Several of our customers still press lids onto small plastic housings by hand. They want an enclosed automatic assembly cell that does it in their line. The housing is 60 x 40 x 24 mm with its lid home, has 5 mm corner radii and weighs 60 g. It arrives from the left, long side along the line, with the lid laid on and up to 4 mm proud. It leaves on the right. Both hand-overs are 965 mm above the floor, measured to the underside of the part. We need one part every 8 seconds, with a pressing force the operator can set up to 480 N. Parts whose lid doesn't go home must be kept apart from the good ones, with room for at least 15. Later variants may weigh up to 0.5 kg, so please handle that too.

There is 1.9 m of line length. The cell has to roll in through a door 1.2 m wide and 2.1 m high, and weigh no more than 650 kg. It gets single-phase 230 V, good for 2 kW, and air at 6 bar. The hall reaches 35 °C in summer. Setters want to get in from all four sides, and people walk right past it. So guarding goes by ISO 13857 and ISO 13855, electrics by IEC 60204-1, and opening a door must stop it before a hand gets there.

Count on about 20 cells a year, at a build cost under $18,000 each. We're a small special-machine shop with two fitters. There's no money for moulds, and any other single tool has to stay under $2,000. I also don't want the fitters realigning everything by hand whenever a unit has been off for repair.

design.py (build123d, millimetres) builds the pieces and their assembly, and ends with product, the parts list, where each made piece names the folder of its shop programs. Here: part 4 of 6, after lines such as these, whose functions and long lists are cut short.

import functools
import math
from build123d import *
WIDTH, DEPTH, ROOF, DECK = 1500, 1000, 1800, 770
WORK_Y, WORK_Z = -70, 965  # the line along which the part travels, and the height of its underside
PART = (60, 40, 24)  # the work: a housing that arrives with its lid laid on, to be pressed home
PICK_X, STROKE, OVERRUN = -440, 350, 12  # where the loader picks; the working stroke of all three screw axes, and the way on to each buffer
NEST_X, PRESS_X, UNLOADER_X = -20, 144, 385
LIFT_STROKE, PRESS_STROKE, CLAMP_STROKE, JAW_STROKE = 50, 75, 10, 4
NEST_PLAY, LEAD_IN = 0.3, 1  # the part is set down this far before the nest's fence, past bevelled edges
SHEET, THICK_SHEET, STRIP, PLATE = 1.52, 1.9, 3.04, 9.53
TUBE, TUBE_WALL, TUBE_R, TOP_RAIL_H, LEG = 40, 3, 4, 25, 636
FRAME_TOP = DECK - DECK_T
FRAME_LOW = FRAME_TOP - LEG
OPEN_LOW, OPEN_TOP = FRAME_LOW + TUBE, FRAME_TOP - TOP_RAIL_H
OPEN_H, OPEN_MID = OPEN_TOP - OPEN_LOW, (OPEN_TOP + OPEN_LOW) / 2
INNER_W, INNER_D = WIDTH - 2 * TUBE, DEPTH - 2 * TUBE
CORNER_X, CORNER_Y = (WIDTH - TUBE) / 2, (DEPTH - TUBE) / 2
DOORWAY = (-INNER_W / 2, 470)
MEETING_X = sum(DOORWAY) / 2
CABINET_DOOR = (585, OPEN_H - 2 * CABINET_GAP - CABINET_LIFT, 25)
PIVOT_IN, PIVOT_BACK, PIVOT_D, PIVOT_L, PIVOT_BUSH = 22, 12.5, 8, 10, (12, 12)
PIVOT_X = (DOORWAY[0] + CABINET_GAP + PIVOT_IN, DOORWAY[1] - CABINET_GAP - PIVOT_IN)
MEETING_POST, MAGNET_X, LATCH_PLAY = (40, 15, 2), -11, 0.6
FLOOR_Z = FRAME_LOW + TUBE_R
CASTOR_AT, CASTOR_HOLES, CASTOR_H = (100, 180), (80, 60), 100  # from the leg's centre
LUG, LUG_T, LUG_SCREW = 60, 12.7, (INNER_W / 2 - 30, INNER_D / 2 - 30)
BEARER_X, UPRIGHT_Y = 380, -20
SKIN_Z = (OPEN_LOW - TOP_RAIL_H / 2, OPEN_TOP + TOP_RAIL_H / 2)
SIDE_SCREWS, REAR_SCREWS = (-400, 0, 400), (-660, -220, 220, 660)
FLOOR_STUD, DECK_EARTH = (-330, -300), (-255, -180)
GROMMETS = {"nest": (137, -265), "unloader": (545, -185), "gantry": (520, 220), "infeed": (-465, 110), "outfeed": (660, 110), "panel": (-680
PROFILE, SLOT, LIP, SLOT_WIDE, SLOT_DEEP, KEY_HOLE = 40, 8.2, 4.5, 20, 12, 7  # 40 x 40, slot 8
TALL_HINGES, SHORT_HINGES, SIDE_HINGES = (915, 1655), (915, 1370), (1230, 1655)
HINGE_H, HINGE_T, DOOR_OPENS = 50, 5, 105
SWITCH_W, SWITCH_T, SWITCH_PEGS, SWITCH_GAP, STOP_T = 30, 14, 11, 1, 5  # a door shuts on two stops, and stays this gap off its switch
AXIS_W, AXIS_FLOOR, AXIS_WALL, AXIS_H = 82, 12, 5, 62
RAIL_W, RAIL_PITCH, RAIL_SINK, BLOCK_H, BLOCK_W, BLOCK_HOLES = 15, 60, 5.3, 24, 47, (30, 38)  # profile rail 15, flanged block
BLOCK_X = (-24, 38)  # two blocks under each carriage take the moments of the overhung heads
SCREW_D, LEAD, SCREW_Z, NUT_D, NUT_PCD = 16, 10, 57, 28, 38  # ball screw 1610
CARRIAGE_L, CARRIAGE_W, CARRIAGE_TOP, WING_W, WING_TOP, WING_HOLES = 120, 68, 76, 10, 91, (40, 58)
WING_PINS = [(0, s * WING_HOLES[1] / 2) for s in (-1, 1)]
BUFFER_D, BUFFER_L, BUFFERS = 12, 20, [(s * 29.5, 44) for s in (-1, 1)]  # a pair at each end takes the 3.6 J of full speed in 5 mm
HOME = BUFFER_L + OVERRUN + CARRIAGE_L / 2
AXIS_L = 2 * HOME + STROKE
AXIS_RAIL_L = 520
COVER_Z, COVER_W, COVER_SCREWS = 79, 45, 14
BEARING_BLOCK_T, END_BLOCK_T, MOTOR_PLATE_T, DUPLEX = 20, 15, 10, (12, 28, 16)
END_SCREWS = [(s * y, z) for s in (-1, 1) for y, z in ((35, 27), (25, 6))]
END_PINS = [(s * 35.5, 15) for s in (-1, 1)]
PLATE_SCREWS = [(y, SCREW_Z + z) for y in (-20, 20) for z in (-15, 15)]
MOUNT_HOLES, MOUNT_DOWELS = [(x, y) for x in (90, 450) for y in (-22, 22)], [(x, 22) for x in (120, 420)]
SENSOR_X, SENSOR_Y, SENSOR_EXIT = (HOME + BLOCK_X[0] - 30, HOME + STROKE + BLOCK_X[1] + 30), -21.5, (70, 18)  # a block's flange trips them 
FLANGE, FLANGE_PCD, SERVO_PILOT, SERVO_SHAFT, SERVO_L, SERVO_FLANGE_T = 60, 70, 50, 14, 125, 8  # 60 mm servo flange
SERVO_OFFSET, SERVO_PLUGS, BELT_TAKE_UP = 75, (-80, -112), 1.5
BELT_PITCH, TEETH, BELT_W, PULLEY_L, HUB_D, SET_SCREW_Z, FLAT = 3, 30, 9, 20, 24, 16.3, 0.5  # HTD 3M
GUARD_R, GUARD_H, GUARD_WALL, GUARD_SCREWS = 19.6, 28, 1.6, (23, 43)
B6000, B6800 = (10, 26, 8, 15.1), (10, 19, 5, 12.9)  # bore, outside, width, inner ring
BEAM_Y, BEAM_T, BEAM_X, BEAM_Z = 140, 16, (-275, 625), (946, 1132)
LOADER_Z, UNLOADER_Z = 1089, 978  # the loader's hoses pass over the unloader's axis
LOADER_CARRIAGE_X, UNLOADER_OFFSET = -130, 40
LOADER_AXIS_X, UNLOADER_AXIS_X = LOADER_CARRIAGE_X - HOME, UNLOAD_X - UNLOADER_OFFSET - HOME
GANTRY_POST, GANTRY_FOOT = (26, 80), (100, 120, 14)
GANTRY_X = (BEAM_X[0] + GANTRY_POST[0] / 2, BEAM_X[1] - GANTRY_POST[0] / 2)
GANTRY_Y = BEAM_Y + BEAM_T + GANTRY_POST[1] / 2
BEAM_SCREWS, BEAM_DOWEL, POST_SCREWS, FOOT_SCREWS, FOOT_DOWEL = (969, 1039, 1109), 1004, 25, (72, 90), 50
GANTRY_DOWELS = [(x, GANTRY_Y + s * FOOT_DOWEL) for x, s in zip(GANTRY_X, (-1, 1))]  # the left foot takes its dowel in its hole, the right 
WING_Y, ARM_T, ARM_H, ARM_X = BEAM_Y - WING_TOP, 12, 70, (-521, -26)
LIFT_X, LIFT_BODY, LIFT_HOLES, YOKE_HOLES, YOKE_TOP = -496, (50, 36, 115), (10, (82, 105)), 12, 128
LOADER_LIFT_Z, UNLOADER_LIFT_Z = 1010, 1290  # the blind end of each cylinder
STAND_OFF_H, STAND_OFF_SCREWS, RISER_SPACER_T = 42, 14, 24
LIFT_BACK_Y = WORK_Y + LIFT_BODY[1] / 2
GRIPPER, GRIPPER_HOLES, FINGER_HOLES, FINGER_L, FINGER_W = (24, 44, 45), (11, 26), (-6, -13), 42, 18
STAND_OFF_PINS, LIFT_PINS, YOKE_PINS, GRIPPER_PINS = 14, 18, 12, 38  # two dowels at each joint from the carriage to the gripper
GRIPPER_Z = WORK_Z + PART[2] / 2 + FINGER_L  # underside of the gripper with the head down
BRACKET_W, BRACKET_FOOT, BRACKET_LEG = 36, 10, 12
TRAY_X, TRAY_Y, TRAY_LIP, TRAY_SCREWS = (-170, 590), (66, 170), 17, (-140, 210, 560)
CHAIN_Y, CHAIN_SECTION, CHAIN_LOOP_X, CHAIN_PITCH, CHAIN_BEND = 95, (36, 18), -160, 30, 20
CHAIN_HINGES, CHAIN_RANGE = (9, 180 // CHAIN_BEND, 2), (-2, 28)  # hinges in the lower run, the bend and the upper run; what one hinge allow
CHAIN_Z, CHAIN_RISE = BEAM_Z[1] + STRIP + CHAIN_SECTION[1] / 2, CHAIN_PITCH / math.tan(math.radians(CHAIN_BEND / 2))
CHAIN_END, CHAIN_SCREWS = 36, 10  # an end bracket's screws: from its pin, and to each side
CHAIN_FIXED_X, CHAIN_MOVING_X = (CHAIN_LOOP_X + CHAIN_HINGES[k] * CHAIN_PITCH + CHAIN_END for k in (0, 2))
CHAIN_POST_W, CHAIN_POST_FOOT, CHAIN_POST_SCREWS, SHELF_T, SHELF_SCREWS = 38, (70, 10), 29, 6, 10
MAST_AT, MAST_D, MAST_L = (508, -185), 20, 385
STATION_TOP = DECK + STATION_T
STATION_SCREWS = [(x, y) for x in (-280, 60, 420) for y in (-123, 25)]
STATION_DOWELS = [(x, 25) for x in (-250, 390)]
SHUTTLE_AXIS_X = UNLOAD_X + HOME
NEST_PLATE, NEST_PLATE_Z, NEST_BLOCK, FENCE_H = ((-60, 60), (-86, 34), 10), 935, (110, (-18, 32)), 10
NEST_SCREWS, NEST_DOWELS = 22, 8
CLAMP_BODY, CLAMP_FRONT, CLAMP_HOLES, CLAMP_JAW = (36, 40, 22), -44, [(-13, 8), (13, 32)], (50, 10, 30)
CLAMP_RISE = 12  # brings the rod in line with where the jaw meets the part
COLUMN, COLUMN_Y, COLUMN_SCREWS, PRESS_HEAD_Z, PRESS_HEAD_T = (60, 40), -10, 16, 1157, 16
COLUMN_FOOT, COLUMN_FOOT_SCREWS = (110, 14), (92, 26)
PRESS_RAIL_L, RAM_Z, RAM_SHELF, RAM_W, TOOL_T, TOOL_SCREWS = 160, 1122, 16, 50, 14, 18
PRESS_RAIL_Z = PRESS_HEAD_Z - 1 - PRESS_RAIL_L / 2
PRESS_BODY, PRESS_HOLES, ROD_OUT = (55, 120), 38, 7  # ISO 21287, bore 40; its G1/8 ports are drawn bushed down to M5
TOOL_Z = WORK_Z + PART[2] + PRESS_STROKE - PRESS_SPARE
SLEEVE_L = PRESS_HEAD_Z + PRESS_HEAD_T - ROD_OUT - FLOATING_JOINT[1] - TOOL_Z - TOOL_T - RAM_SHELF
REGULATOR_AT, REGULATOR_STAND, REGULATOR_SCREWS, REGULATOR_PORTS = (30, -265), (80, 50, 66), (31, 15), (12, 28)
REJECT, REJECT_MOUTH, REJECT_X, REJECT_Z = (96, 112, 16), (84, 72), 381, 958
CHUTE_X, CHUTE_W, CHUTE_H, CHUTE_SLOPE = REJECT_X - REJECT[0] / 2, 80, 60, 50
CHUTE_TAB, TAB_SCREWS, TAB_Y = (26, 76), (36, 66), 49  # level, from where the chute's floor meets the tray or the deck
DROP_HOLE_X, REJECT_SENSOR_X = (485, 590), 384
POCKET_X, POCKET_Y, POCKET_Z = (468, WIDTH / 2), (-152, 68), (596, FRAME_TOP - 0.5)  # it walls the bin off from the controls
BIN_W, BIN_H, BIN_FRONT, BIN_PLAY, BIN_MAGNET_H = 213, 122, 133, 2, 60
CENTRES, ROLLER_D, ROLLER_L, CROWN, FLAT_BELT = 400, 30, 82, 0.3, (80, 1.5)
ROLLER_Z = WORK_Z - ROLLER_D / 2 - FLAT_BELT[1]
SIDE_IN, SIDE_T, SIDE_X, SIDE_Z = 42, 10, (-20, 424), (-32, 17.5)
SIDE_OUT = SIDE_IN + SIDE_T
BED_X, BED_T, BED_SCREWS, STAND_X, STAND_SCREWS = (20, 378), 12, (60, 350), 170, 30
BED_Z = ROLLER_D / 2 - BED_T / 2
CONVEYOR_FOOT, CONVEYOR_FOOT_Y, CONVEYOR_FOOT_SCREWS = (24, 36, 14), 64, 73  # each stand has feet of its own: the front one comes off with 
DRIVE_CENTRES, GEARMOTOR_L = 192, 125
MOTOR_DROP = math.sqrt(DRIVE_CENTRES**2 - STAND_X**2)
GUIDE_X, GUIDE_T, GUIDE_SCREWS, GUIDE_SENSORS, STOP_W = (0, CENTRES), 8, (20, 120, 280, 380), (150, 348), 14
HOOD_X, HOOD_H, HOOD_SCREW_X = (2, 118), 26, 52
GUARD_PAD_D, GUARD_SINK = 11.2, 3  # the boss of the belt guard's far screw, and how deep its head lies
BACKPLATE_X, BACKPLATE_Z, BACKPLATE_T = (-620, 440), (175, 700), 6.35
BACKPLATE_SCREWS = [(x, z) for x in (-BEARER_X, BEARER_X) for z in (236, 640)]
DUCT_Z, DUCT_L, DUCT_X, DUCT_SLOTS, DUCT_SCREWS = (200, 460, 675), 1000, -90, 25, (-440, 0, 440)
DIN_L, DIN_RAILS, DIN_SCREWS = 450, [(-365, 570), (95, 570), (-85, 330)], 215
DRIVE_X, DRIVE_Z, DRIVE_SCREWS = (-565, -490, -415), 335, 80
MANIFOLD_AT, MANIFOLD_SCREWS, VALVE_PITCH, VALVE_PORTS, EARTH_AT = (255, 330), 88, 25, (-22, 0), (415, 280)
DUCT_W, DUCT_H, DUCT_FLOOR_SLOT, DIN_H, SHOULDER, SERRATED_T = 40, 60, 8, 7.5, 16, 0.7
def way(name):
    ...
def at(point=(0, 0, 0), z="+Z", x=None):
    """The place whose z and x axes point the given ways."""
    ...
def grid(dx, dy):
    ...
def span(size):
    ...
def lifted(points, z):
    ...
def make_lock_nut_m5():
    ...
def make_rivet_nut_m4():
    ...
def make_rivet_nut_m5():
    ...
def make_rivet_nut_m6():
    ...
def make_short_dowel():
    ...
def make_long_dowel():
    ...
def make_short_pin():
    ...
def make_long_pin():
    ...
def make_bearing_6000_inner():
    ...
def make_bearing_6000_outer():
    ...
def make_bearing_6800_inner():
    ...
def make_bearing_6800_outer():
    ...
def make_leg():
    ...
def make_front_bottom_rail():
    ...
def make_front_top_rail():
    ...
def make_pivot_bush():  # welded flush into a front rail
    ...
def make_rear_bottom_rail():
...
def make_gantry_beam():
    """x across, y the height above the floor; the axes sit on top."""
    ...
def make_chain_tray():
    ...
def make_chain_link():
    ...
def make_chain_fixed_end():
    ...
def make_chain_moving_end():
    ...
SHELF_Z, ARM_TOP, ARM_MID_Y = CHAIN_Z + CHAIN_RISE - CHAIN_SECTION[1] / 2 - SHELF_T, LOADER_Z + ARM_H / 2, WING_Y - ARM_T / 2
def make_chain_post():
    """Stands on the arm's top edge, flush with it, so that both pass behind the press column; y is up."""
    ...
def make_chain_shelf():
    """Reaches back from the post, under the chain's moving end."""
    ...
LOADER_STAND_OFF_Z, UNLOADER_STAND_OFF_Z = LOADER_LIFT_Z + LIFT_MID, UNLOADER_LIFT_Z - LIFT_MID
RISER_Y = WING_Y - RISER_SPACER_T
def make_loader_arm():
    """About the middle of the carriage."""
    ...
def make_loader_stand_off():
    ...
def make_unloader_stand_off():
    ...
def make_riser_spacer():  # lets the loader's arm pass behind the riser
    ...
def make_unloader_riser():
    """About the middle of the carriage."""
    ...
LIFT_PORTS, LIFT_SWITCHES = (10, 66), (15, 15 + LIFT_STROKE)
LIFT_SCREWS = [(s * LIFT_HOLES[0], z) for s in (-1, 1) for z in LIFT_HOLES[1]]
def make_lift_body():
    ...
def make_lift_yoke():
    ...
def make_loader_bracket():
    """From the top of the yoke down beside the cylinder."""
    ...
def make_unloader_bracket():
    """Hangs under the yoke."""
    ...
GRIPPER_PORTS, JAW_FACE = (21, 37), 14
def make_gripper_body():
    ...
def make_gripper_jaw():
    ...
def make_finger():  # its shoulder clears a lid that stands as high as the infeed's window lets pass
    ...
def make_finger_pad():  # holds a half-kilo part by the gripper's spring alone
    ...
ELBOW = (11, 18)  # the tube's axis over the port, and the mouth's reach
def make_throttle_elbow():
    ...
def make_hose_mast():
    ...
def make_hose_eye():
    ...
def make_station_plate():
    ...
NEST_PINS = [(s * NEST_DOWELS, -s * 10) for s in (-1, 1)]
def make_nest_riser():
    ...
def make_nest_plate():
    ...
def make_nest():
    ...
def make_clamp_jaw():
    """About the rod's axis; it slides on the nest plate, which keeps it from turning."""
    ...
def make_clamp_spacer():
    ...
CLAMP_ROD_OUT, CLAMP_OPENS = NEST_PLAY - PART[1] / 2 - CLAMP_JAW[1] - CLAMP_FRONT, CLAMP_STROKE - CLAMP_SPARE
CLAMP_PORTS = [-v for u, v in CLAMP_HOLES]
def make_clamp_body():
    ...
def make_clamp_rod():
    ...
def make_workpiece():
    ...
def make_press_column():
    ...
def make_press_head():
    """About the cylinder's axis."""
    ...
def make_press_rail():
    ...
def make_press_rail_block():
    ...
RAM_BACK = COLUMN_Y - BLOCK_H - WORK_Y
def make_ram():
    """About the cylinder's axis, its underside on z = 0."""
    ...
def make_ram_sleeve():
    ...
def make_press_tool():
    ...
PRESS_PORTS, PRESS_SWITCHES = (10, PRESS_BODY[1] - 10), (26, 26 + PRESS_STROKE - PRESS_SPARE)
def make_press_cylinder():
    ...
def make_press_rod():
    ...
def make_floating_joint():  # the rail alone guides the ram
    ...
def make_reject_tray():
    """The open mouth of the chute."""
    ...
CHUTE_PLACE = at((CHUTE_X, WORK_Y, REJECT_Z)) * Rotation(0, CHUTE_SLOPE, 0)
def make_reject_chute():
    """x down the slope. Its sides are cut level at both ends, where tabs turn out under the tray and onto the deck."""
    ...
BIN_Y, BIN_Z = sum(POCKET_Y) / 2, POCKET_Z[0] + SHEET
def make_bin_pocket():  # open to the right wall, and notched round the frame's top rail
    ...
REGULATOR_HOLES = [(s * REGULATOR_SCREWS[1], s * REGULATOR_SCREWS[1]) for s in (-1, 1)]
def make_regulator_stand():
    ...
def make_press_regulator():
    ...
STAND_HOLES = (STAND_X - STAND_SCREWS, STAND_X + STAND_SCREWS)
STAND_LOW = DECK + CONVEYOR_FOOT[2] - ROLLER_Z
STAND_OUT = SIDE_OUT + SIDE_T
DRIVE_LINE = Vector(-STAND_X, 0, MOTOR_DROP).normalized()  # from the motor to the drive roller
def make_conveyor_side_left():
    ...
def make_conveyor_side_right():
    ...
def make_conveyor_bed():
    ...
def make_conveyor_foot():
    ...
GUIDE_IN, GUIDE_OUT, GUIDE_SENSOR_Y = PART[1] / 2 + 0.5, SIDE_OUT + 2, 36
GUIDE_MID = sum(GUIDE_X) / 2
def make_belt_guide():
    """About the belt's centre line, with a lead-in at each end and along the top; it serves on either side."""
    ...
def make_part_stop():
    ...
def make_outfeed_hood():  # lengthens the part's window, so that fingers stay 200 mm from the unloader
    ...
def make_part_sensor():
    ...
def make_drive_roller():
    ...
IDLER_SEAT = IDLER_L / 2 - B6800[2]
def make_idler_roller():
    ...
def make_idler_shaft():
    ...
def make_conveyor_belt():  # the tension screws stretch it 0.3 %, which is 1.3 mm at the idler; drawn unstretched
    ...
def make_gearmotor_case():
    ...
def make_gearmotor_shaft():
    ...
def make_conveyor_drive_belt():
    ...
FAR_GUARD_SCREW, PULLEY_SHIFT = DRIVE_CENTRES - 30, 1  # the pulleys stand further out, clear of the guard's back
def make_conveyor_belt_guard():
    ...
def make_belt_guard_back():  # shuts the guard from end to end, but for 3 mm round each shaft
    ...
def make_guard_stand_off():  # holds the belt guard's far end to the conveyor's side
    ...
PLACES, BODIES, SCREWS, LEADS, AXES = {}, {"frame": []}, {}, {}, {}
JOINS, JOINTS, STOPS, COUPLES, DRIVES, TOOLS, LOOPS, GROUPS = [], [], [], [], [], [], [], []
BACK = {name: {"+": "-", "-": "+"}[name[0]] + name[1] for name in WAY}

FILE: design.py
def join(how, copy, *others):
    JOINS.extend([copy, other, how] for other in others)


def stop(joint, value, *between):
    STOPS.append({"joint": joint, "at": value, "between": list(between)})


def drive(joint, by, rated, peak, speed):
    DRIVES.append({"joint": joint, "by": list(by), "rated": rated, "peak": peak, "speed": speed})


def wall(side):
    """x along a wall as seen from outside, y inward from its face, z up."""
    turn, half = {"front": (0, DEPTH), "right": (90, WIDTH), "rear": (180, DEPTH), "left": (-90, WIDTH)}[side]
    return Rotation(0, 0, turn) * Location((0, -half / 2, 0))


def on_wall(x, z, y=0):
    """A place on a wall whose z points outward and whose y points up."""
    return at((x, y, z), "-Y")

def build_frame(cell):
    frame = cell.kit("welded frame")
    corners, upright, across = grid(2, 2), dict(z="+Y", x="+Z"), dict(x="+Y")
    plates = [frame.fit(make_foot_plate, at((sx * CORNER_X, sy * CORNER_Y, FRAME_LOW - PLATE / 2), (0, 0, sx * sy), (-sx, 0, 0))) for sx, sy in corners]
    legs = [frame.fit(make_leg, at((sx * CORNER_X, sy * CORNER_Y, FRAME_LOW + LEG / 2), **upright)) for sx, sy in corners]
    for plate, leg in zip(plates, legs):
        join("weld", leg, plate)  # MIG fillets throughout; the sheets are stitched
    rails = {}
    sides = [("front", (0, 2), make_front_bottom_rail, make_front_top_rail), ("rear", (1, 3), make_rear_bottom_rail, make_rear_top_rail),
             ("left", (0, 1), make_side_bottom_rail, make_side_top_rail), ("right", (2, 3), make_side_bottom_rail, make_side_top_rail)]
    for side, ends, bottom, top in sides:
        rails[side, "bottom"] = frame.fit(bottom, wall(side) * at((0, TUBE / 2, FRAME_LOW + TUBE / 2)), travel=700)
        join("weld", rails[side, "bottom"], *[legs[k] for k in ends], *[plates[k] for k in ends])
    floor = frame.fit(make_floor_sheet, at((0, 0, FLOOR_Z)), travel=700)
    join("weld", floor, *rails.values())
    posts = [frame.fit(make_door_post, at((DOORWAY[1] + TUBE / 2, -CORNER_Y, OPEN_MID), **upright), "-Y"),
             frame.fit(make_meeting_post, at((MEETING_X, CABINET_DOOR[2] + MEETING_POST[1] / 2 - DEPTH / 2, OPEN_MID), **upright), "-Y")]
    uprights = [frame.fit(make_upright, at((s * BEARER_X, UPRIGHT_Y + TOP_RAIL_H / 2, sum(UPRIGHT_Z) / 2), "-Y", "+Z"), travel=700) for s in (-1, 1)]
    for side, ends, bottom, top in sides:
        rails[side, "top"] = frame.fit(top, wall(side) * at((0, TUBE / 2, FRAME_TOP - TOP_RAIL_H / 2)))
        join("weld", rails[side, "top"], *[legs[k] for k in ends])
    for post in posts:
        join("weld", post, rails["front", "bottom"], rails["front", "top"])
    for s, post in zip((-1, 1), uprights):
        bearer = frame.fit(make_deck_bearer, at((s * BEARER_X, 0, FRAME_TOP - TOP_RAIL_H / 2), **across))
        join("weld", bearer, rails["front", "top"], rails["rear", "top"], post)
        join("weld", post, floor)
    for sx, sy in corners:
        lug = frame.fit(make_deck_lug, at((sx * LUG_SCREW[0], sy * LUG_SCREW[1], FRAME_TOP - LUG_T)))
        join("weld", lug, rails["left" if sx < 0 else "right", "top"], rails["front" if sy < 0 else "rear", "top"])
    pocket = frame.fit(make_bin_pocket, at((0, BIN_Y, POCKET_Z[0])), "-Z")
    join("weld", pocket, rails["right", "top"])
    panel = frame.fit(make_front_panel, wall("front") * on_wall((INNER_W - FIXED_PANEL_W) / 2, OPEN_MID, TUBE_R + SHEET), "-Y")
    join("weld", panel, posts[0], legs[2], rails["front", "bottom"], rails["front", "top"])
    for level, z, outward in (("bottom", OPEN_LOW, "+Z"), ("top", OPEN_TOP, "-Z")):
        for x in PIVOT_X:
            join("weld", frame.fit(make_pivot_bush, at((x, PIVOT_BACK - DEPTH / 2, z), outward), outward, 20), rails["front", level])
    frame.earth_stud("floor", at((*FLOOR_STUD, FLOOR_Z + SHEET), x="-X"), floor)
    for side, screws in (("left", SIDE_SCREWS), ("right", SIDE_SCREWS), ("rear", REAR_SCREWS)):
        for level, z in zip(("bottom", "top"), SKIN_Z):
            for x in screws:
                frame.rivet_nut(make_rivet_nut_m5, wall(side) * on_wall(x, z), rails[side, level])
    for x, z in BACKPLATE_SCREWS:
        frame.rivet_nut(make_rivet_nut_m6, on_wall(x, z, UPRIGHT_Y), uprights[x > 0])
    frame.rivet_nut(make_rivet_nut_m4, on_wall(MEETING_X + MAGNET_X, OPEN_MID, CABINET_DOOR[2] - DEPTH / 2), posts[1])
    seat = Vector(POCKET_X[0], BIN_Y, BIN_Z + BIN_MAGNET_H + SWITCH_RISE)
    frame.fit(make_door_switch, at(seat, "-X", "-Y"), "-X", 20)
    frame.screws("Cap", 5, 25, [seat - Vector(SWITCH_T, 0, 0)], "+X")
    frame.fit(make_lock_nut_m5, at(seat + Vector(SHEET, 0, 0), "+X"), "+X", 20)
    frame.lead("bin switch", seat - Vector(SWITCH_T / 2, SWITCH_W / 2, 0), "-Y")
    underside = FRAME_LOW - PLATE
    for sx, sy in corners:
        corner = frame.kit(f"corner {sx:+.0f}{sy:+.0f}", at((sx * CORNER_X, sy * CORNER_Y, 0)))
        corner.unit([(make_foot_stud, None), (make_foot_base, None)], Location())
        corner.fit(make_foot_nut, at((0, 0, underside - FOOT_NUT_H)), travel=40)
        frame.take(corner, "-Z", 40)
        castor = at((sx * (CORNER_X - CASTOR_AT[0]), sy * (CORNER_Y - CASTOR_AT[1]), underside), x=(-sx, 0, 0))
        frame.step([frame.copy(make_castor_fork, castor), frame.copy(make_castor_wheel, castor * at((24, 0, 37.5 - CASTOR_H), "+Y"))], "-Z", 40)
        frame.screws("Cap", 8, 12, [(castor * Location((x, y, -4))).position for x, y in grid(*CASTOR_HOLES)], "+Z", travel=CASTOR_H + 20)
    cell.steps += frame.steps
    return (legs[0], posts[0]), posts[1]


ON_RAILS = {  # rail, place on it, case, piece
    "main": (0, -175, "main breaker", make_main_breaker), "drive branch": (0, -125, "branch breaker", make_branch_breaker), "first contactor": (0, -75, "contactor", make_contactor),
    "second contactor": (0, 0, "contactor", make_contactor), "supply branch": (0, 50, "branch breaker", make_branch_breaker), "supply": (0, 110, "supply", make_power_supply),
    "relay": (0, 185, "safety relay", make_safety_relay), "controller": (1, -100, "controller", make_controller), "infeed": (1, 40, "belt driver", make_belt_driver),
    "outfeed": (1, 115, "belt driver", make_belt_driver), "earth": (2, -170, "earth", make_earth_terminals), "terminals": (2, 30, "terminals", make_terminal_row)}
BACKPLATE_Y = UPRIGHT_Y - BACKPLATE_T


def build_controls(cell):
    panel = cell.kit("backplate", on_wall(0, 0, BACKPLATE_Y))
    panel.fit(make_backplate, at((0, 0, -BACKPLATE_T)))
    ducts, rails = [], []
    for z in DUCT_Z:
        ducts.append(panel.fit(make_wiring_duct, at((DUCT_X, z, 0))))
        panel.screws("Button", 4, 8, [(DUCT_X + x, z, 2) for x in DUCT_SCREWS], "-Z")
    for x, z in DIN_RAILS:
        rails.append(panel.fit(make_mounting_rail, at((x, z, 0))))
        panel.screws("Button", 4, 8, [(x + s * DIN_SCREWS, z, 1) for s in (-1, 1)], "-Z")
    for x in DRIVE_X:
        panel.fit(make_servo_drive, at((x, DRIVE_Z, 0)))
        panel.screws("Cap", 4, 10, [(x, DRIVE_Z + s * DRIVE_SCREWS, 3) for s in (-1, 1)], "-Z")
    panel.fit(make_valve_manifold, at((*MANIFOLD_AT, 0)))
    panel.screws("Cap", 4, 30, [(MANIFOLD_AT[0] + s * MANIFOLD_SCREWS, MANIFOLD_AT[1], 22) for s in (-1, 1)], "-Z")
    panel.screws("Button", 6, 20, [(*EARTH_AT, -BACKPLATE_T)], "+Z")  # from behind, as the plate's earth stud
    panel.earth_tag("backplate", at((*EARTH_AT, 0)), serrated=True)
    panel.fit(make_earth_nut, at((*EARTH_AT, SERRATED_T + 1)), travel=20)
    cell.take(panel, "-X", 1300)
    cell.steps[-1] = {"put": cell.steps[-1]["put"], "path": [[0, -15, 0], [-1300, 0, 0]]}  # in from the left, clear of the uprights, then back against them
    cell.screws("Button", 6, 20, [(x, BACKPLATE_Y, z) for x, z in BACKPLATE_SCREWS], "+Y")
    panel.steps = cell.steps
    for rail, x, _, device in ON_RAILS.values():
        join("snap", panel.fit(device, at((DIN_RAILS[rail][0] + x, DIN_RAILS[rail][1], DIN_H))), rails[rail])
    for z, duct in zip(DUCT_Z, ducts):
        join("snap", panel.fit(make_duct_lid, at((DUCT_X, z, DUCT_H))), duct)


def build_deck(cell):
    plate = cell.kit("deck")
    deck = plate.fit(make_deck, at((0, 0, FRAME_TOP)))
    plate.earth_tag("deck", at((*DECK_EARTH, FRAME_TOP), "-Z", "-X"), serrated=True)
    plate.screws("Button", 6, 12, [(*DECK_EARTH, FRAME_TOP - SERRATED_T - 1)], "+Z")
    cell.take(plate)
    cell.screws("Countersunk", 10, 30, lifted(grid(2 * LUG_SCREW[0], 2 * LUG_SCREW[1]), DECK), "-Z")
    join("glue", cell.fit(make_deck_mat, at((0, 0, DECK))), deck)
    for x, y in GROMMETS.values():
        join("snap", cell.fit(make_deck_grommet, at((x, y, DECK)), travel=30), deck)
    cell.dowels(make_short_dowel, lifted(STATION_DOWELS + GANTRY_DOWELS, DECK), "+Z", deck, 14)
    cell.dowels(make_short_pin, lifted(CONVEYOR_DOWELS, DECK), "+Z", deck)


def belt_drive(kit, place, centres, belt, ends):
    """Two pulleys and their belt; ends gives (bore, body, turned about) for the one at the origin and for the other."""
    wheels = []
    for x, (bore, body, turn) in zip((0, centres), ends):
        seat = place * Location((x, 0, PULLEY_GAP), (0, 0, turn))
        wheels.append(kit.fit(make_pulley_bore_10 if bore == 10 else make_pulley_bore_14, seat, place.z_axis.direction, 40, body))
        length = 8 if bore == 10 else 5
        kit.screws("Set", 4, length, [(seat * Location((0, bore / 2 - FLAT + length, SET_SCREW_Z))).position], -seat.y_axis.direction, body)
    return wheels, kit.wind(belt, place * Location((0, 0, PULLEY_GAP)))


def build_axis(parent, name, place, position, piece, forward=1):
    """A screw axis with its carriage at position, dowelled and screwed to what is under it. forward: the sign of the joint along the axis' own x."""
    kit, joint, screw, rotor = parent.kit(name + " axis", place), name + " travel", name + " screw", name + " rotor"
    AXES[name] = kit
    base = kit.fit(piece)
    kit.dowels(make_short_dowel, lifted(MOUNT_DOWELS, 0), "-Z", base, 14)
    for x, outward in ((0, "-X"), (AXIS_L, "+X")):
        kit.dowels(make_short_pin, [(x, y, z) for y, z in END_PINS], outward, base)
    for x, heading in zip(SENSOR_X, ("+X", "-X")):
        kit.fit(make_axis_sensor, at((x, SENSOR_Y, AXIS_FLOOR), x=heading))
        kit.screws("Button", 3, 12, [(x, SENSOR_Y, AXIS_FLOOR + 4)], "-Z")
    kit.fit(make_axis_rail, at((AXIS_L / 2, 0, AXIS_FLOOR)))
    kit.screws("Cap", 4, 20, [(AXIS_L / 2 + x, 0, AXIS_FLOOR + RAIL_W - RAIL_SINK) for x in rail_holes(AXIS_RAIL_L)], "-Z")
    for x in BLOCK_X[::-1]:
        kit.fit(make_axis_rail_block, at((position + x, 0, AXIS_FLOOR)), "-X", position + x + 50, name)

    def on_screw(x, along="+X"):
        return at((x, 0, SCREW_Z), along, "+Y" if along == "+X" else "-Y")

    spindle, nut_face = kit.kit("spindle", body=name), position - CARRIAGE_L / 2
    carriage = spindle.fit(make_carriage, at((position, 0, 0)))
    spindle.dowels(make_long_pin if name == "unloader" else make_short_pin, [(position + x, y, WING_TOP) for x, y in WING_PINS], "+Z", carriage)
    shaft, nut = spindle.step([spindle.copy(make_ball_screw, on_screw(0), screw), spindle.copy(make_ball_nut, on_screw(nut_face))], "-X", AXIS_L + 30)
    spindle.screws("Cap", 5, 20, [(nut_face - 10, y, SCREW_Z + z) for y, z in NUT_SCREWS], "+X")
    floating = spindle.unit([(make_bearing_6000_inner, screw), (make_bearing_6000_outer, "frame")], on_screw(AXIS_L), "+X", 30)
    join("snap", spindle.fit(make_circlip, on_screw(AXIS_L + B6000[2]), "+X", 10, screw), shaft)
    kit.take(spindle)
    kit.screws("Cap", 5, 40, [(position + x, y, CARRIAGE_TOP - 7) for x, y in BLOCK_SCREWS], "-Z", name)

    near = kit.kit("drive end")
    near.fit(make_bearing_block)
    near_buffers = near.step([near.copy(make_long_buffer, at((0, y, z), "+X")) for y, z in BUFFERS], "+X", 20)
    kit.take(near, "-X", 90)
    kit.screws("Cap", 5, 25, [(5.5 - BEARING_BLOCK_T, y, z) for y, z in END_SCREWS], "+X")
    kit.fit(make_bearing_shim, on_screw(SHOULDER_X), "-X", 60)
    fixed = kit.unit([(make_duplex_bearing_inner, screw), (make_duplex_bearing_outer, "frame")], on_screw(-BEARING_BLOCK_T), "-X", 60)
    join("press", shaft, floating[0], fixed[0])  # the screw comes with k5 journals, drawn at their nominal size
    far = kit.kit("far end")  # only now: an anvil backs the screw's free end while the duplex pair is pressed on
    far.fit(make_end_block, at((AXIS_L, 0, 0)))
    far_buffers = far.step([far.copy(make_long_buffer, at((AXIS_L, y, z), "-X")) for y, z in BUFFERS], "-X", 20)
    kit.take(far, "+X", 40)
    kit.screws("Cap", 5, 20, [(AXIS_L + END_BLOCK_T - 5.5, y, z) for y, z in END_SCREWS], "-X")
    kit.fit(make_bearing_lock_nut, on_screw(-BEARING_BLOCK_T, "-X"), "-X", 50, screw)
    kit.fit(make_motor_plate, on_screw(-BEARING_BLOCK_T, "-X"), "-X", 50)
    kit.screws("Cap", 5, 16, [(PLATE_X + 5.5, y, z) for y, z in PLATE_SCREWS], "+X")
    servo = kit.unit([(make_servo_case, "frame"), (make_servo_rotor, rotor)], at((-BEARING_BLOCK_T, -SERVO_OFFSET, SCREW_Z), "-X", "-Y"), "+X", 50)
    for z in SERVO_PLUGS:
        kit.lead(name + " servo", (-BEARING_BLOCK_T - z, -SERVO_OFFSET - FLANGE / 2 - 12, SCREW_Z), "-Y")
    kit.screws("Cap", 5, 25, [(SERVO_FLANGE_T - BEARING_BLOCK_T, y - SERVO_OFFSET, SCREW_Z + z) for y, z in FLANGE_SCREWS], "-X")
    kit.step([kit.copy(make_lock_nut_m5, at((PLATE_X, y - SERVO_OFFSET, SCREW_Z + z), "-X")) for y, z in FLANGE_SCREWS], "-X", 15)
    wheels, belt = belt_drive(kit, on_screw(PLATE_X, "-X"), SERVO_OFFSET, make_axis_belt, [(10, screw, 0), (SERVO_SHAFT, rotor, 0)])
    kit.fit(make_axis_belt_guard, on_screw(PLATE_X, "-X"), "-X", 40)
    kit.screws("Cap", 4, 35, [(PLATE_X - GUARD_H, -y, SCREW_Z) for y in GUARD_SCREWS], "+X")
    parent.take(kit, (parent.place.inverse() * kit.place).z_axis.direction, 150)

    kit.steps = parent.steps
    if piece is make_shuttle_base:
        kit.screws("Cap", 5, 20, lifted(MOUNT_HOLES, AXIS_FLOOR), "-Z")
    else:
        kit.screws("Cap", 6, 25, lifted(MOUNT_HOLES, -BEAM_T), "+Z")
    kit.fit(make_axis_cover, at((0, 0, COVER_Z)), travel=40)
    kit.screws("Button", 3, 6, [(x, y, COVER_Z + THICK_SHEET) for x in (-BEARING_BLOCK_T / 2, AXIS_L + END_BLOCK_T / 2) for y in (-COVER_SCREWS, COVER_SCREWS)], "-Z")

    ends = [forward * (x - position) for x in (HOME - OVERRUN, HOME + STROKE + OVERRUN)]
    kit.joint(joint, "slide", "frame", name, (position, 0, AXIS_FLOOR + BLOCK_H), (forward, 0, 0), range=sorted(ends))
    kit.joint(screw, "hinge", "frame", screw, (0, 0, SCREW_Z), "+X")
    kit.joint(rotor, "hinge", "frame", rotor, (0, -SERVO_OFFSET, SCREW_Z), "+X")
    stop(joint, ends[0], carriage, near_buffers[0])
    stop(joint, ends[1], carriage, far_buffers[0])
    COUPLES.append({"follows": screw, "drive": joint, "ratio": -forward * 360 / LEAD, "between": [shaft, nut], "unit": True})
    COUPLES.append({"follows": rotor, "drive": screw, "between": wheels[::-1], "belt": belt})
    drive(joint, servo, 700, 2100, 500)  # 1.27 and 3.8 N m on a 10 mm lead at 90 %; 3000 rpm


def fit_elbows(kit, name, points, outward, mouths, body=None):
    for point, mouth in zip(points, mouths):
        kit.fit(make_throttle_elbow, at(point, outward, mouth), outward, 10, body)
        kit.lead(name + " air", Vector(point) + way(outward) * ELBOW[0] + way(mouth) * (ELBOW[1] - 9), mouth)


def build_head(kit, name, cylinder, bracket, gripper_at):
    """Lift, bracket and gripper; cylinder is the lift's place."""
    lift, grip = name + " lift", name + " grip"
    up = cylinder.z_axis.direction.Z
    head = kit.kit("head", body=lift)
    body, yoke = head.unit([(make_lift_body, name), (make_lift_yoke, lift)], cylinder)
    yoke_top = (cylinder * Location((0, 0, YOKE_TOP))).position
    pinned = head.kit("bracket")
    holder = pinned.fit(bracket, at(yoke_top))
    pinned.dowels(make_short_pin, [yoke_top + Vector(YOKE_PINS, s * YOKE_HOLES, 0) for s in (-1, 1)], (0, 0, -up), holder)
    pinned.dowels(make_short_pin, [Vector(gripper_at) + Vector(-GRIPPER[0] / 2, s * GRIPPER_HOLES[0], GRIPPER_PINS) for s in (-1, 1)], "+X", holder)
    head.take(pinned, (0, 0, up), 150)
    head.screws("Cap", 5, 20, [yoke_top + Vector(0, s * YOKE_HOLES, up * BRACKET_FOOT) for s in (-1, 1)], (0, 0, -up))
    hand = head.kit("gripper", at(gripper_at))
    jaws = [(grip, Location()), (grip + " 2", Rotation(0, 0, 180))]
    case, *slides = hand.step([hand.copy(make_gripper_body), *[hand.copy(make_gripper_jaw, turn, jaw) for jaw, turn in jaws]], "+Z", 50)
    for s, (jaw, turn) in zip((1, -1), jaws):
        padded = hand.kit("finger" if s > 0 else "finger 2", body=jaw)
        finger = padded.fit(make_finger, turn)
        join("glue", padded.fit(make_finger_pad, turn, (0, -s, 0), 10), finger)
        hand.take(padded, (0, s, 0), 30)
        hand.screws("Cap", 3, 12, [(0, s * (JAW_FACE + 6), z) for z in FINGER_HOLES], (0, -s, 0), jaw)
        hand.joint(jaw, "slide", lift, jaw, (0, s * JAW_FACE, 7), "-Y", range=sorted((0, s * JAW_STROKE)))
    fit_elbows(hand, grip, [(0, -GRIPPER[1] / 2, z) for z in GRIPPER_PORTS], "-Y", ("+X", "+X"))
    hand.lead(grip + " switch", (0, GRIPPER[1] / 2 + 4, 36), "+Y")
    head.take(hand, "+X", 50)
    head.screws("Cap", 4, 35, [Vector(gripper_at) + Vector(GRIPPER[0] / 2, s * GRIPPER_HOLES[0], GRIPPER_HOLES[1]) for s in (-1, 1)], "-X")
    kit.take(head, "-Y", 80)
    kit.screws("Cap", 4, 45, [(cylinder * Location((x, -LIFT_BODY[1] / 2, z))).position for x, z in LIFT_SCREWS], "+Y", name)
    fit_elbows(kit, lift, [(cylinder * Location((0, -LIFT_BODY[1] / 2, z))).position for z in LIFT_PORTS], "-Y", ["+X" if up < 0 else "-X"] * 2, name)
    for z in LIFT_SWITCHES:
        kit.lead(lift + " switch", (cylinder * Location((-22, -LIFT_BODY[1] / 2 - 2, z))).position, -cylinder.x_axis.direction)

    kit.joint(lift, "slide", name, lift, yoke_top, "+Z", range=sorted((0, up * LIFT_STROKE)))
    stop(lift, 0, yoke, body)
    stop(lift, up * LIFT_STROKE, yoke, body)
    stop(grip, 0, slides[0], case)
    stop(grip, JAW_STROKE, *slides)
    COUPLES.append({"follows": grip + " 2", "drive": grip, "ratio": -1, "between": slides[::-1], "unit": True})
    drive(lift, (body, yoke), 141, 188, 300)  # rod side and full bore at 6 bar
    drive(grip, (case, slides[0]), 30, 49, 40)  # on each finger: 45 N opening less the 15 N of its retention, 34 N closing and those 15 N
    TOOLS.append({"on": case, "at": kit.point(Vector(gripper_at) - Vector(0, 0, FINGER_L)), "payload_kg": 0.5})


def fit_stand_off(kit, piece, x, y, z):
    """With its dowels, on an arm whose back lies at y."""
    pinned = kit.kit("stand-off")
    copy = pinned.fit(piece, on_wall(x, z, y - ARM_T))
    pinned.dowels(make_short_pin, [(x, y - ARM_T, z + s * STAND_OFF_PINS) for s in (-1, 1)], "+Y", copy)
    pinned.dowels(make_short_pin, [(x + s * LIFT_PINS, LIFT_BACK_Y, z) for s in (-1, 1)], "-Y", copy)
    kit.take(pinned, "-Y")
    kit.screws("Cap", 6, 20, [(x + s * STAND_OFF_SCREWS, y - 6.5, z) for s in (-1, 1)], "-Y")


def build_gantry(cell):
    gantry, low = cell.kit("gantry"), DECK + GANTRY_FOOT[2]
    for x in GANTRY_X:
        post = gantry.fit(make_gantry_post, at((x, GANTRY_Y, low)))
        gantry.dowels(make_short_dowel, [(x, GANTRY_Y, low)], "-Z", post, 12)
        gantry.fit(make_gantry_foot, at((x, GANTRY_Y, DECK)), "-Z")
        gantry.screws("Cap", 8, 25, [(x, GANTRY_Y + s * POST_SCREWS, DECK + 8.5) for s in (-1, 1)], "+Z")
        gantry.dowels(make_short_dowel, [(x, BEAM_Y + BEAM_T, BEAM_DOWEL)], "-Y", post, 12)
    gantry.fit(make_gantry_beam, on_wall(0, 0, BEAM_Y + BEAM_T), "-Y")
    gantry.screws("Cap", 8, 25, [(x, BEAM_Y + 8.5, z) for x in GANTRY_X for z in BEAM_SCREWS], "+Y")
    unloader_x = UNLOADER_X - UNLOADER_OFFSET
    build_axis(gantry, "loader", on_wall(LOADER_AXIS_X, LOADER_Z, BEAM_Y), HOME, make_axis_base)
    build_axis(gantry, "unloader", on_wall(UNLOADER_AXIS_X, UNLOADER_Z, BEAM_Y), unloader_x - UNLOADER_AXIS_X, make_axis_base)
    gantry.fit(make_chain_tray, at((0, 0, BEAM_Z[1])))
    gantry.screws("Button", 5, 12, [(x, BEAM_Y + BEAM_T / 2, BEAM_Z[1] + STRIP) for x in TRAY_SCREWS], "-Z")

    arm = gantry.kit("loader", body="loader")
    arm.fit(make_loader_arm, on_wall(LOADER_CARRIAGE_X, LOADER_Z, WING_Y))
    fit_stand_off(arm, make_loader_stand_off, LIFT_X, WING_Y, LOADER_STAND_OFF_Z)
    arm.fit(make_chain_post, on_wall(CHAIN_MOVING_X, ARM_TOP, ARM_MID_Y))
    arm.screws("Cap", 5, 20, [(CHAIN_MOVING_X + s * CHAIN_POST_SCREWS, ARM_MID_Y, ARM_TOP + CHAIN_POST_FOOT[1]) for s in (-1, 1)], "-Z")
    arm.fit(make_chain_shelf, at((CHAIN_MOVING_X, ARM_MID_Y, SHELF_Z)))
    arm.screws("Button", 5, 16, [(CHAIN_MOVING_X + s * SHELF_SCREWS, ARM_MID_Y, SHELF_Z + SHELF_T) for s in (-1, 1)], "-Z")
    build_head(arm, "loader", at((LIFT_X, WORK_Y, LOADER_LIFT_Z)), make_loader_bracket, (PICK_X, WORK_Y, GRIPPER_Z))
    gantry.take(arm, "-Y")
    gantry.screws("Cap", 5, 16, [(LOADER_CARRIAGE_X + x, WING_Y - ARM_T + 5.5, LOADER_Z + z) for x, z in grid(*WING_HOLES)], "+Y", "loader")

    gantry.fit(make_riser_spacer, on_wall(unloader_x, UNLOADER_Z, WING_Y), "-Y", body="unloader")
    riser = gantry.kit("unloader", body="unloader")
    riser.fit(make_unloader_riser, on_wall(unloader_x, UNLOADER_Z, RISER_Y))
    fit_stand_off(riser, make_unloader_stand_off, UNLOADER_X, RISER_Y, UNLOADER_STAND_OFF_Z)
    build_head(riser, "unloader", at((UNLOADER_X, WORK_Y, UNLOADER_LIFT_Z), "-Z", "-X"), make_unloader_bracket, (UNLOADER_X, WORK_Y, GRIPPER_Z + LIFT_STROKE))
    gantry.take(riser, "-Y")
    gantry.screws("Cap", 5, 45, [(unloader_x + x, RISER_Y - ARM_T, UNLOADER_Z + z) for x, z in grid(*WING_HOLES)], "+Y", "unloader")

    cell.take(gantry, travel=100)
    cell.screws("Cap", 8, 30, [(x + u, GANTRY_Y + v, low) for x in GANTRY_X for u, v in grid(*FOOT_SCREWS)], "-Z")


LINKS = []  # body and place of each link of the cable chain, from the fixed end to the loader


def chain_bends(travel):
    """The angle of each hinge of the chain with the loader at travel: the bend rolls on by half of it."""
    first = CHAIN_HINGES[0] - travel / (2 * CHAIN_PITCH)
    return [CHAIN_BEND * max(0, min(k + 1, first + CHAIN_HINGES[1]) - max(k, first)) for k in range(sum(CHAIN_HINGES))]


def build_chain(cell):
    place = at((CHAIN_FIXED_X - CHAIN_END + CHAIN_PITCH, CHAIN_Y, CHAIN_Z), x="-X")
    cell.fit(make_chain_fixed_end, place)
    cell.screws("Button", 3, 5, [(CHAIN_FIXED_X, CHAIN_Y + s * CHAIN_SCREWS, BEAM_Z[1] + STRIP + 2) for s in (-1, 1)], "-Z")
    LINKS.append(("frame", place))
    for k, bend in enumerate(chain_bends(0), 1):
        place *= Location((CHAIN_PITCH, 0, 0), (0, -bend, 0))
        body, last = f"chain link {k}", k == sum(CHAIN_HINGES)
        if last:
            LOOPS.append({"between": [LINKS[-1][0], "loader"], "at": cell.point(place.position), "axis": cell.way("+Y")})
        else:
            swing = dict(range=[end - bend for end in CHAIN_RANGE], limp=True) if k > 1 else dict(range=[0, CHAIN_RANGE[1]])  # the first link lies on the tray
            cell.joint(body, "hinge", LINKS[-1][0], body, place.position, "+Y", **swing)
        LINKS.append(("loader" if last else body, place))
        cell.steps.append({"put": [cell.copy(make_chain_moving_end if last else make_chain_link, place, LINKS[-1][0])], "in_place": "opened"})  # its side plates spring over the last link's pins
    cell.screws("Button", 3, 8, [(CHAIN_MOVING_X, CHAIN_Y + s * CHAIN_SCREWS, SHELF_Z + SHELF_T + 2) for s in (-1, 1)], "-Z", "loader")


def loader_run(start, end, seconds, meanwhile):
    marks = [*range(0, STROKE, 2 * CHAIN_PITCH), STROKE][:: 1 if end > start else -1]
    free = (CHAIN_HINGES[0] + 1, CHAIN_HINGES[0] + 3)  # these two stay in the bend, and close the loop
    steps = []
    for before, travel in zip(marks, marks[1:]):
        links = {f"chain link {k}": round(now - drawn, 2) for k, (now, drawn) in enumerate(zip(chain_bends(travel)[:-1], chain_bends(0)), 1) if k not in free}
        others = {joint: round(a + (b - a) * (travel - start) / (end - start), 2) for joint, (a, b) in meanwhile.items()}
        steps.append({"move": {"loader travel": travel, **links, **others}, "seconds": round(seconds * abs(travel - before) / STROKE, 3), "steady": True})
    return steps


def build_press(station):
    press, column_y, head_top = station.kit("press", at((PRESS_X, WORK_Y, 0))), COLUMN_Y + COLUMN[1] / 2 - WORK_Y, PRESS_HEAD_Z + PRESS_HEAD_T
    column = press.fit(make_press_column, at((0, column_y, STATION_TOP)))
    press.dowels(make_short_dowel, [(x, column_y, STATION_TOP) for x in span(COLUMN_FOOT_SCREWS[0])], "-Z", column, 14)
    face = COLUMN_Y - WORK_Y
    press.fit(make_press_rail, at((0, face, PRESS_RAIL_Z), "-Y", "+Z"), "-Y")
    press.screws("Cap", 4, 20, [(0, face - RAIL_W + RAIL_SINK, PRESS_RAIL_Z + z) for z in rail_holes(PRESS_RAIL_L)], "+Y")
    press.fit(make_press_rail_block, at((0, face, RAM_Z), "-Y", "+Z"), body="ram")
    shelf = TOOL_Z + TOOL_T
    press.fit(make_ram, at((0, 0, shelf)), "-Y", body="ram")
    press.screws("Cap", 5, 16, [(x, RAM_BACK - 10, RAM_Z + z) for z, x in grid(*BLOCK_HOLES)], "+Y", "ram")
    press.fit(make_ram_sleeve, at((0, 0, shelf + RAM_SHELF)), body="ram")
    head = press.kit("head")
    head.fit(make_press_head, at((0, 0, PRESS_HEAD_Z)))
    cylinder = at((0, 0, head_top + PRESS_BODY[1]), "-Z", "-X")
    body, rod = head.unit([(make_press_cylinder, None), (make_press_rod, "ram")], cylinder)
    head.screws("Cap", 6, 25, lifted(grid(PRESS_HOLES, PRESS_HOLES), PRESS_HEAD_Z), "+Z")
    head.fit(make_floating_joint, at((0, 0, shelf + RAM_SHELF + SLEEVE_L)), "-Z", 30, "ram")
    fit_elbows(head, "press", [(cylinder * Location((0, PRESS_BODY[0] / 2, z))).position for z in PRESS_PORTS], "+Y", ("-Z", "-X"))
    for z in PRESS_SWITCHES:
        head.lead("press switch", (cylinder * Location((10.5, PRESS_BODY[0] / 2 + 4, z))).position, "+Y")
    press.take(head)
    press.screws("Cap", 8, 35, [(s * COLUMN_SCREWS, column_y, head_top) for s in (-1, 1)], "-Z")
    press.screws("Cap", 8, 55, [(0, 0, shelf + 10)], "+Z", "ram")
    press.fit(make_press_tool, at((0, 0, TOOL_Z)), "-Y", body="ram")
    press.screws("Cap", 5, 25, [(s * TOOL_SCREWS, 0, shelf + RAM_SHELF) for s in (-1, 1)], "-Z", "ram")
    station.take(press)
    station.screws("Cap", 6, 25, [(PRESS_X + x, WORK_Y + column_y + y, STATION_TOP + COLUMN_FOOT[1]) for x, y in grid(*COLUMN_FOOT_SCREWS)], "-Z")
    press.joint("press", "slide", "frame", "ram", (0, RAM_BACK, RAM_Z), "-Z", range=[0, PRESS_STROKE])
    stop("press", 0, rod, body)
    stop("press", PRESS_STROKE, rod, body)
    drive("press", (body, rod), 436, 480, 100)  # rod side and full bore at 3.8 bar, where the regulator's stop is set

def build_nest(station):
    nest, top = station.kit("nest", at((NEST_X, WORK_Y, 0)), "shuttle"), NEST_PLATE_Z + NEST_PLATE[2]
    nest.steps = station.steps
    riser = nest.fit(make_nest_riser, at((0, 0, STATION_TOP + WING_TOP)))
    nest.screws("Cap", 5, 20, lifted(grid(*WING_HOLES), STATION_TOP + WING_TOP + 10), "-Z")
    nest.dowels(make_long_dowel, lifted(NEST_PINS, NEST_PLATE_Z), "+Z", riser, 9)
    nest.fit(make_nest_plate, at((0, 0, NEST_PLATE_Z)))
    seat = nest.fit(make_nest, at((0, 0, top)))
    nest.screws("Cap", 6, 35, [(s * NEST_SCREWS, 0, WORK_Z - 6.5) for s in (-1, 1)], "-Z")
    nest.fit(make_clamp_spacer, at((0, CLAMP_FRONT, top)))
    clamp, axis_z, clamp_top = nest.kit("clamp"), top + CLAMP_RISE + CLAMP_BODY[2] / 2, top + CLAMP_RISE + CLAMP_BODY[2]
    body, rod = clamp.unit([(make_clamp_body, None), (make_clamp_rod, "clamp")], at((0, CLAMP_FRONT, axis_z), "+Y"))
    jaw = clamp.fit(make_clamp_jaw, at((0, CLAMP_FRONT + CLAMP_ROD_OUT, axis_z)), "+Y", 30, "clamp")
    clamp.screws("Cap", 4, 12, [(0, NEST_PLAY - PART[1] / 2 - 4.5, axis_z)], "-Y", "clamp")
    nest.take(clamp, travel=60)
    nest.screws("Cap", 4, 40, [(u, CLAMP_FRONT - v, clamp_top) for u, v in CLAMP_HOLES], "-Z")
    fit_elbows(nest, "clamp", [(0, CLAMP_FRONT + y, clamp_top) for y in CLAMP_PORTS], "+Z", ("+X", "+X"))
    for s in (-1, 1):
        nest.lead("clamp switch", (s * (CLAMP_BODY[0] / 2 + 2), CLAMP_FRONT - 30, axis_z), "-Y")
    work = nest.fit(make_workpiece, at((0, NEST_PLAY, WORK_Z)), travel=40)
    join("rests", work, seat)
    nest.joint("clamp", "slide", "shuttle", "clamp", (0, CLAMP_FRONT, axis_z), "-Y", range=[0, CLAMP_OPENS])  # over an empty nest the jaw goes on by its spare stroke
    stop("clamp", 0, jaw, work)
    stop("clamp", CLAMP_OPENS, rod, body)
    drive("clamp", (body, rod), 90, 121, 100)  # rod side and full bore at 6 bar


def build_station(cell):
    station = cell.kit("station")
    station.fit(make_station_plate, at((0, 0, DECK)))
    build_axis(station, "shuttle", at((SHUTTLE_AXIS_X, WORK_Y, STATION_TOP), x="-X"), SHUTTLE_AXIS_X - NEST_X, make_shuttle_base, forward=-1)
    build_nest(station)
    build_press(station)
    cell.take(station, travel=100)
    cell.screws("Cap", 8, 25, lifted(STATION_SCREWS, STATION_TOP), "-Z")

    (x, y), top = REGULATOR_AT, DECK + REGULATOR_STAND[2]
    cell.fit(make_regulator_stand, at((x, y, DECK)))
    cell.screws("Cap", 6, 30, [(x + s * REGULATOR_SCREWS[0], y, DECK + 14) for s in (-1, 1)], "-Z")
    cell.fit(make_press_regulator, at((x, y, top)))
    cell.screws("Cap", 4, 50, [(x + u, y + v, top + 40) for u, v in REGULATOR_HOLES], "-Z")
    cell.fit(make_hose_mast, at((*MAST_AT, DECK)))
    cell.screws("Cap", 10, 40, [(*MAST_AT, FRAME_TOP)], "+Z", travel=120)
    eye = cell.fit(make_hose_eye, at((*MAST_AT, DECK + MAST_L)))
    join("snap", cell.fit(make_eye_grommet, at((*GROMMETS["unloader"], DECK + MAST_L + STRIP)), travel=20), eye)
    cell.screws("Button", 5, 12, [(*MAST_AT, DECK + MAST_L + STRIP)], "-Z")


def build_chute(cell):
    chute, top = cell.kit("chute"), REJECT_Z + REJECT[2]
    chute.fit(make_reject_chute, CHUTE_PLACE)
    chute.fit(make_reject_tray, at((REJECT_X, WORK_Y, REJECT_Z)))
    chute.screws("Button", 4, 10, [(CHUTE_X + x, WORK_Y + s * TAB_Y, REJECT_Z - SHEET) for x in TAB_SCREWS for s in (-1, 1)], "+Z")
    chute.fit(make_part_sensor, at((REJECT_SENSOR_X, WORK_Y + TAB_Y, top)))  # it counts the rejects, and sees one that stays in the mouth
    chute.screws("Button", 3, 16, [(REJECT_SENSOR_X, WORK_Y + TAB_Y, top + 10)], "-Z")
    chute.lead("reject sensor", (REJECT_SENSOR_X, WORK_Y + TAB_Y + 12, top + 5), "+Y")
    cell.take(chute, travel=100)
    cell.screws("Button", 4, 10, lifted(CHUTE_FOOT_SCREWS, DECK + SHEET), "-Z")


def build_conveyor(cell, name, drive_x, heading, stand, stands, sensor_x):
    """heading: the way from the drive roller to the idler along x. The drive is always at the back."""
    kit, back = cell.kit(name, at((drive_x, WORK_Y, ROLLER_Z), x=(heading, 0, 0))), heading
    roller, idler, motor = name + " roller", name + " idler", name + " motor"
    rearward = (0, back, 0)
    line = at((STAND_X, back * STAND_OUT, -MOTOR_DROP), rearward, DRIVE_LINE)
    turn = 0 if back > 0 else 180  # the set screws face upward

    free = kit.kit("idler", at((CENTRES, 0, 0), "+Y"))
    free.fit(make_idler_shaft)
    drum = free.fit(make_idler_roller, body=idler)
    for s in (-1, 1):
        rings = free.unit([(make_bearing_6800_inner, None), (make_bearing_6800_outer, idler)], at((0, 0, s * IDLER_SEAT), (0, 0, s)), (0, 0, s), 30)
        join("press", rings[1], drum)
    driven = kit.kit("drive roller", at((0, 0, 0), rearward, DRIVE_LINE * back), roller)
    core = driven.fit(make_drive_roller)
    for s in (-1, 1):
        rings = driven.unit([(make_bearing_6000_inner, None), (make_bearing_6000_outer, "frame")], at((0, 0, s * SIDE_IN), (0, 0, s)), (0, 0, s), 60)
        join("press", rings[0], core)
    kit.fit(make_conveyor_side_left)
    kit.fit(make_conveyor_bed, side="-Y")
    kit.screws("Cap", 5, 20, [(x, SIDE_OUT, BED_Z) for x in BED_SCREWS], "-Y")
    kit.take(driven, "-Y")
    kit.take(free, "-Y")
    belt = kit.fit(make_conveyor_belt, at((0, 0, 0), "+Y"), "-Y", 150)
    kit.fit(make_conveyor_side_right, side="-Y")
    kit.screws("Cap", 5, 20, [(x, -SIDE_OUT, BED_Z) for x in BED_SCREWS], "+Y")
    kit.screws("Cap", 4, 30, [(SIDE_X[1], s * (SIDE_IN + SIDE_T / 2), 0) for s in (-1, 1)], "-X")  # tension and tracking

    kit.fit(stands[0], side=rearward)
    kit.screws("Cap", 5, 30, [(x, back * STAND_OUT, BED_Z) for x in STAND_HOLES], -way(rearward))
    seat = (STAND_X, back * SIDE_OUT, -MOTOR_DROP)
    gearmotor = kit.step([kit.copy(make_gearmotor_case, at(seat, rearward)), kit.copy(make_gearmotor_shaft, at(seat, rearward, DRIVE_LINE * back), motor)], -way(rearward), 60)
    kit.screws("Cap", 5, 12, [(STAND_X + x, back * (STAND_OUT - 5.5), z - MOTOR_DROP) for x, z in FLANGE_SCREWS], -way(rearward))
    kit.fit(stands[1], side=-way(rearward))
    kit.screws("Cap", 5, 30, [(x, -back * STAND_OUT, BED_Z) for x in STAND_HOLES], rearward)
    feet = stand_feet(stand)
    for x in feet:
        kit.step([kit.copy(make_conveyor_foot, at((x, s * CONVEYOR_FOOT_Y, DECK - ROLLER_Z), x=(s, 0, 0))) for s in (-1, 1)], "-Z", 40)
        kit.screws("Cap", 5, 20, [(x, s * (SIDE_OUT + SIDE_T / 2), DECK - ROLLER_Z + 5.5) for s in (-1, 1)], "+Z")
    for s in (-1, 1):
        kit.fit(make_belt_guide, at((GUIDE_MID, 0, SIDE_Z[1]), x=(s, 0, 0)))
        kit.screws("Cap", 4, 10, [(x, s * (SIDE_IN + SIDE_T / 2), SIDE_Z[1] + GUIDE_T - 4.5) for x in GUIDE_SCREWS], "-Z")
    kit.fit(make_part_sensor, at((sensor_x, back * GUIDE_SENSOR_Y, SIDE_Z[1] + GUIDE_T), x=(back, 0, 0)))
    kit.screws("Button", 3, 16, [(sensor_x, back * GUIDE_SENSOR_Y, SIDE_Z[1] + GUIDE_T + 10)], "-Z")
    kit.lead(name + " sensor", (sensor_x, back * (GUIDE_SENSOR_Y + 12), SIDE_Z[1] + GUIDE_T + 5), rearward)
    kit.lead(name + " motor", Vector(seat) - way(rearward) * GEARMOTOR_L, -way(rearward))
    if heading > 0:
        kit.fit(make_part_stop, at((CENTRES + STOP_W / 2, 0, SIDE_Z[1])))
        kit.screws("Cap", 4, 10, [(CENTRES + STOP_W / 2, s * (SIDE_IN + SIDE_T / 2), SIDE_Z[1] + GUIDE_T - 4.5) for s in (-1, 1)], "-Z")
    else:
        kit.fit(make_outfeed_hood, at((0, 0, SIDE_Z[1] + GUIDE_T)))
        kit.screws("Cap", 3, 20, [(HOOD_SCREW_X, s * GUIDE_SENSOR_Y, SIDE_Z[1] + GUIDE_T + 13) for s in (-1, 1)], "-Z")
    cell.take(kit, travel=100)

    kit.steps = cell.steps
    kit.screws("Cap", 6, 30, [(x, s * CONVEYOR_FOOT_SCREWS, STAND_LOW) for x in feet for s in (-1, 1)], "-Z")
    kit.fit(make_guard_stand_off, line * Location((FAR_GUARD_SCREW, 0, -SIDE_T)), rearward, 20)
    kit.fit(make_belt_guard_back, line, rearward, 40)
    wheels, timing = belt_drive(kit, line * Location((0, 0, PULLEY_SHIFT)), DRIVE_CENTRES, make_conveyor_drive_belt, [(10, motor, turn), (10, roller, turn)])
    kit.fit(make_conveyor_belt_guard, line, rearward, 40)
    kit.screws("Cap", 4, 35, [(line * Location((x, 0, GUARD_H))).position for x in GUARD_SCREWS], -way(rearward))
    kit.screws("Cap", 4, 30, [(line * Location((FAR_GUARD_SCREW, 0, GUARD_H - GUARD_SINK))).position], -way(rearward))
    kit.joint(name, "hinge", "frame", motor, seat, rearward)
    kit.joint(roller, "hinge", "frame", roller, (0, 0, 0), rearward)
    kit.joint(idler, "hinge", "frame", idler, (CENTRES, 0, 0), rearward)
    COUPLES.append({"follows": roller, "drive": name, "between": wheels[::-1], "belt": timing})
    COUPLES.append({"follows": idler, "drive": roller, "between": [drum, core], "belt": belt})
    drive(name, gearmotor, 2, 3, 600)


def slotted_bar(kit, name, piece, start, along, length, x=None):
    """A bar with a screw started in each end; the heads slide into its neighbours' slots."""
    bar = kit.kit(name)
    copy = bar.fit(piece, at(start, along, x))
    bar.screws("Button", 8, 20, [Vector(start) - way(along) * LIP], along)
    bar.screws("Button", 8, 20, [Vector(start) + way(along) * (length + LIP)], BACK[along])
    return bar, copy


def fit_trim(kit, bar, piece, start, along):
    """A slot cover on the outer face of a wall."""
    join("snap", kit.fit(piece, at(start, along, way("+Y").cross(way(along))), "-Y", 20), bar)


def post_trims(kit, bar, x, hinges):
    lengths = {TALL_HINGES: (make_foot_slot_cover, make_tall_door_slot_cover, make_foot_slot_cover), SHORT_HINGES: (make_foot_slot_cover, make_short_door_slot_cover, make_short_door_slot_cover),
               SIDE_HINGES: (make_side_foot_slot_cover, make_side_door_slot_cover, make_foot_slot_cover)}
    for piece, z in zip(lengths[hinges], (DECK, *[z + HINGE_H / 2 for z in hinges])):
        fit_trim(kit, bar, piece, (x, 0, z), "+Z")
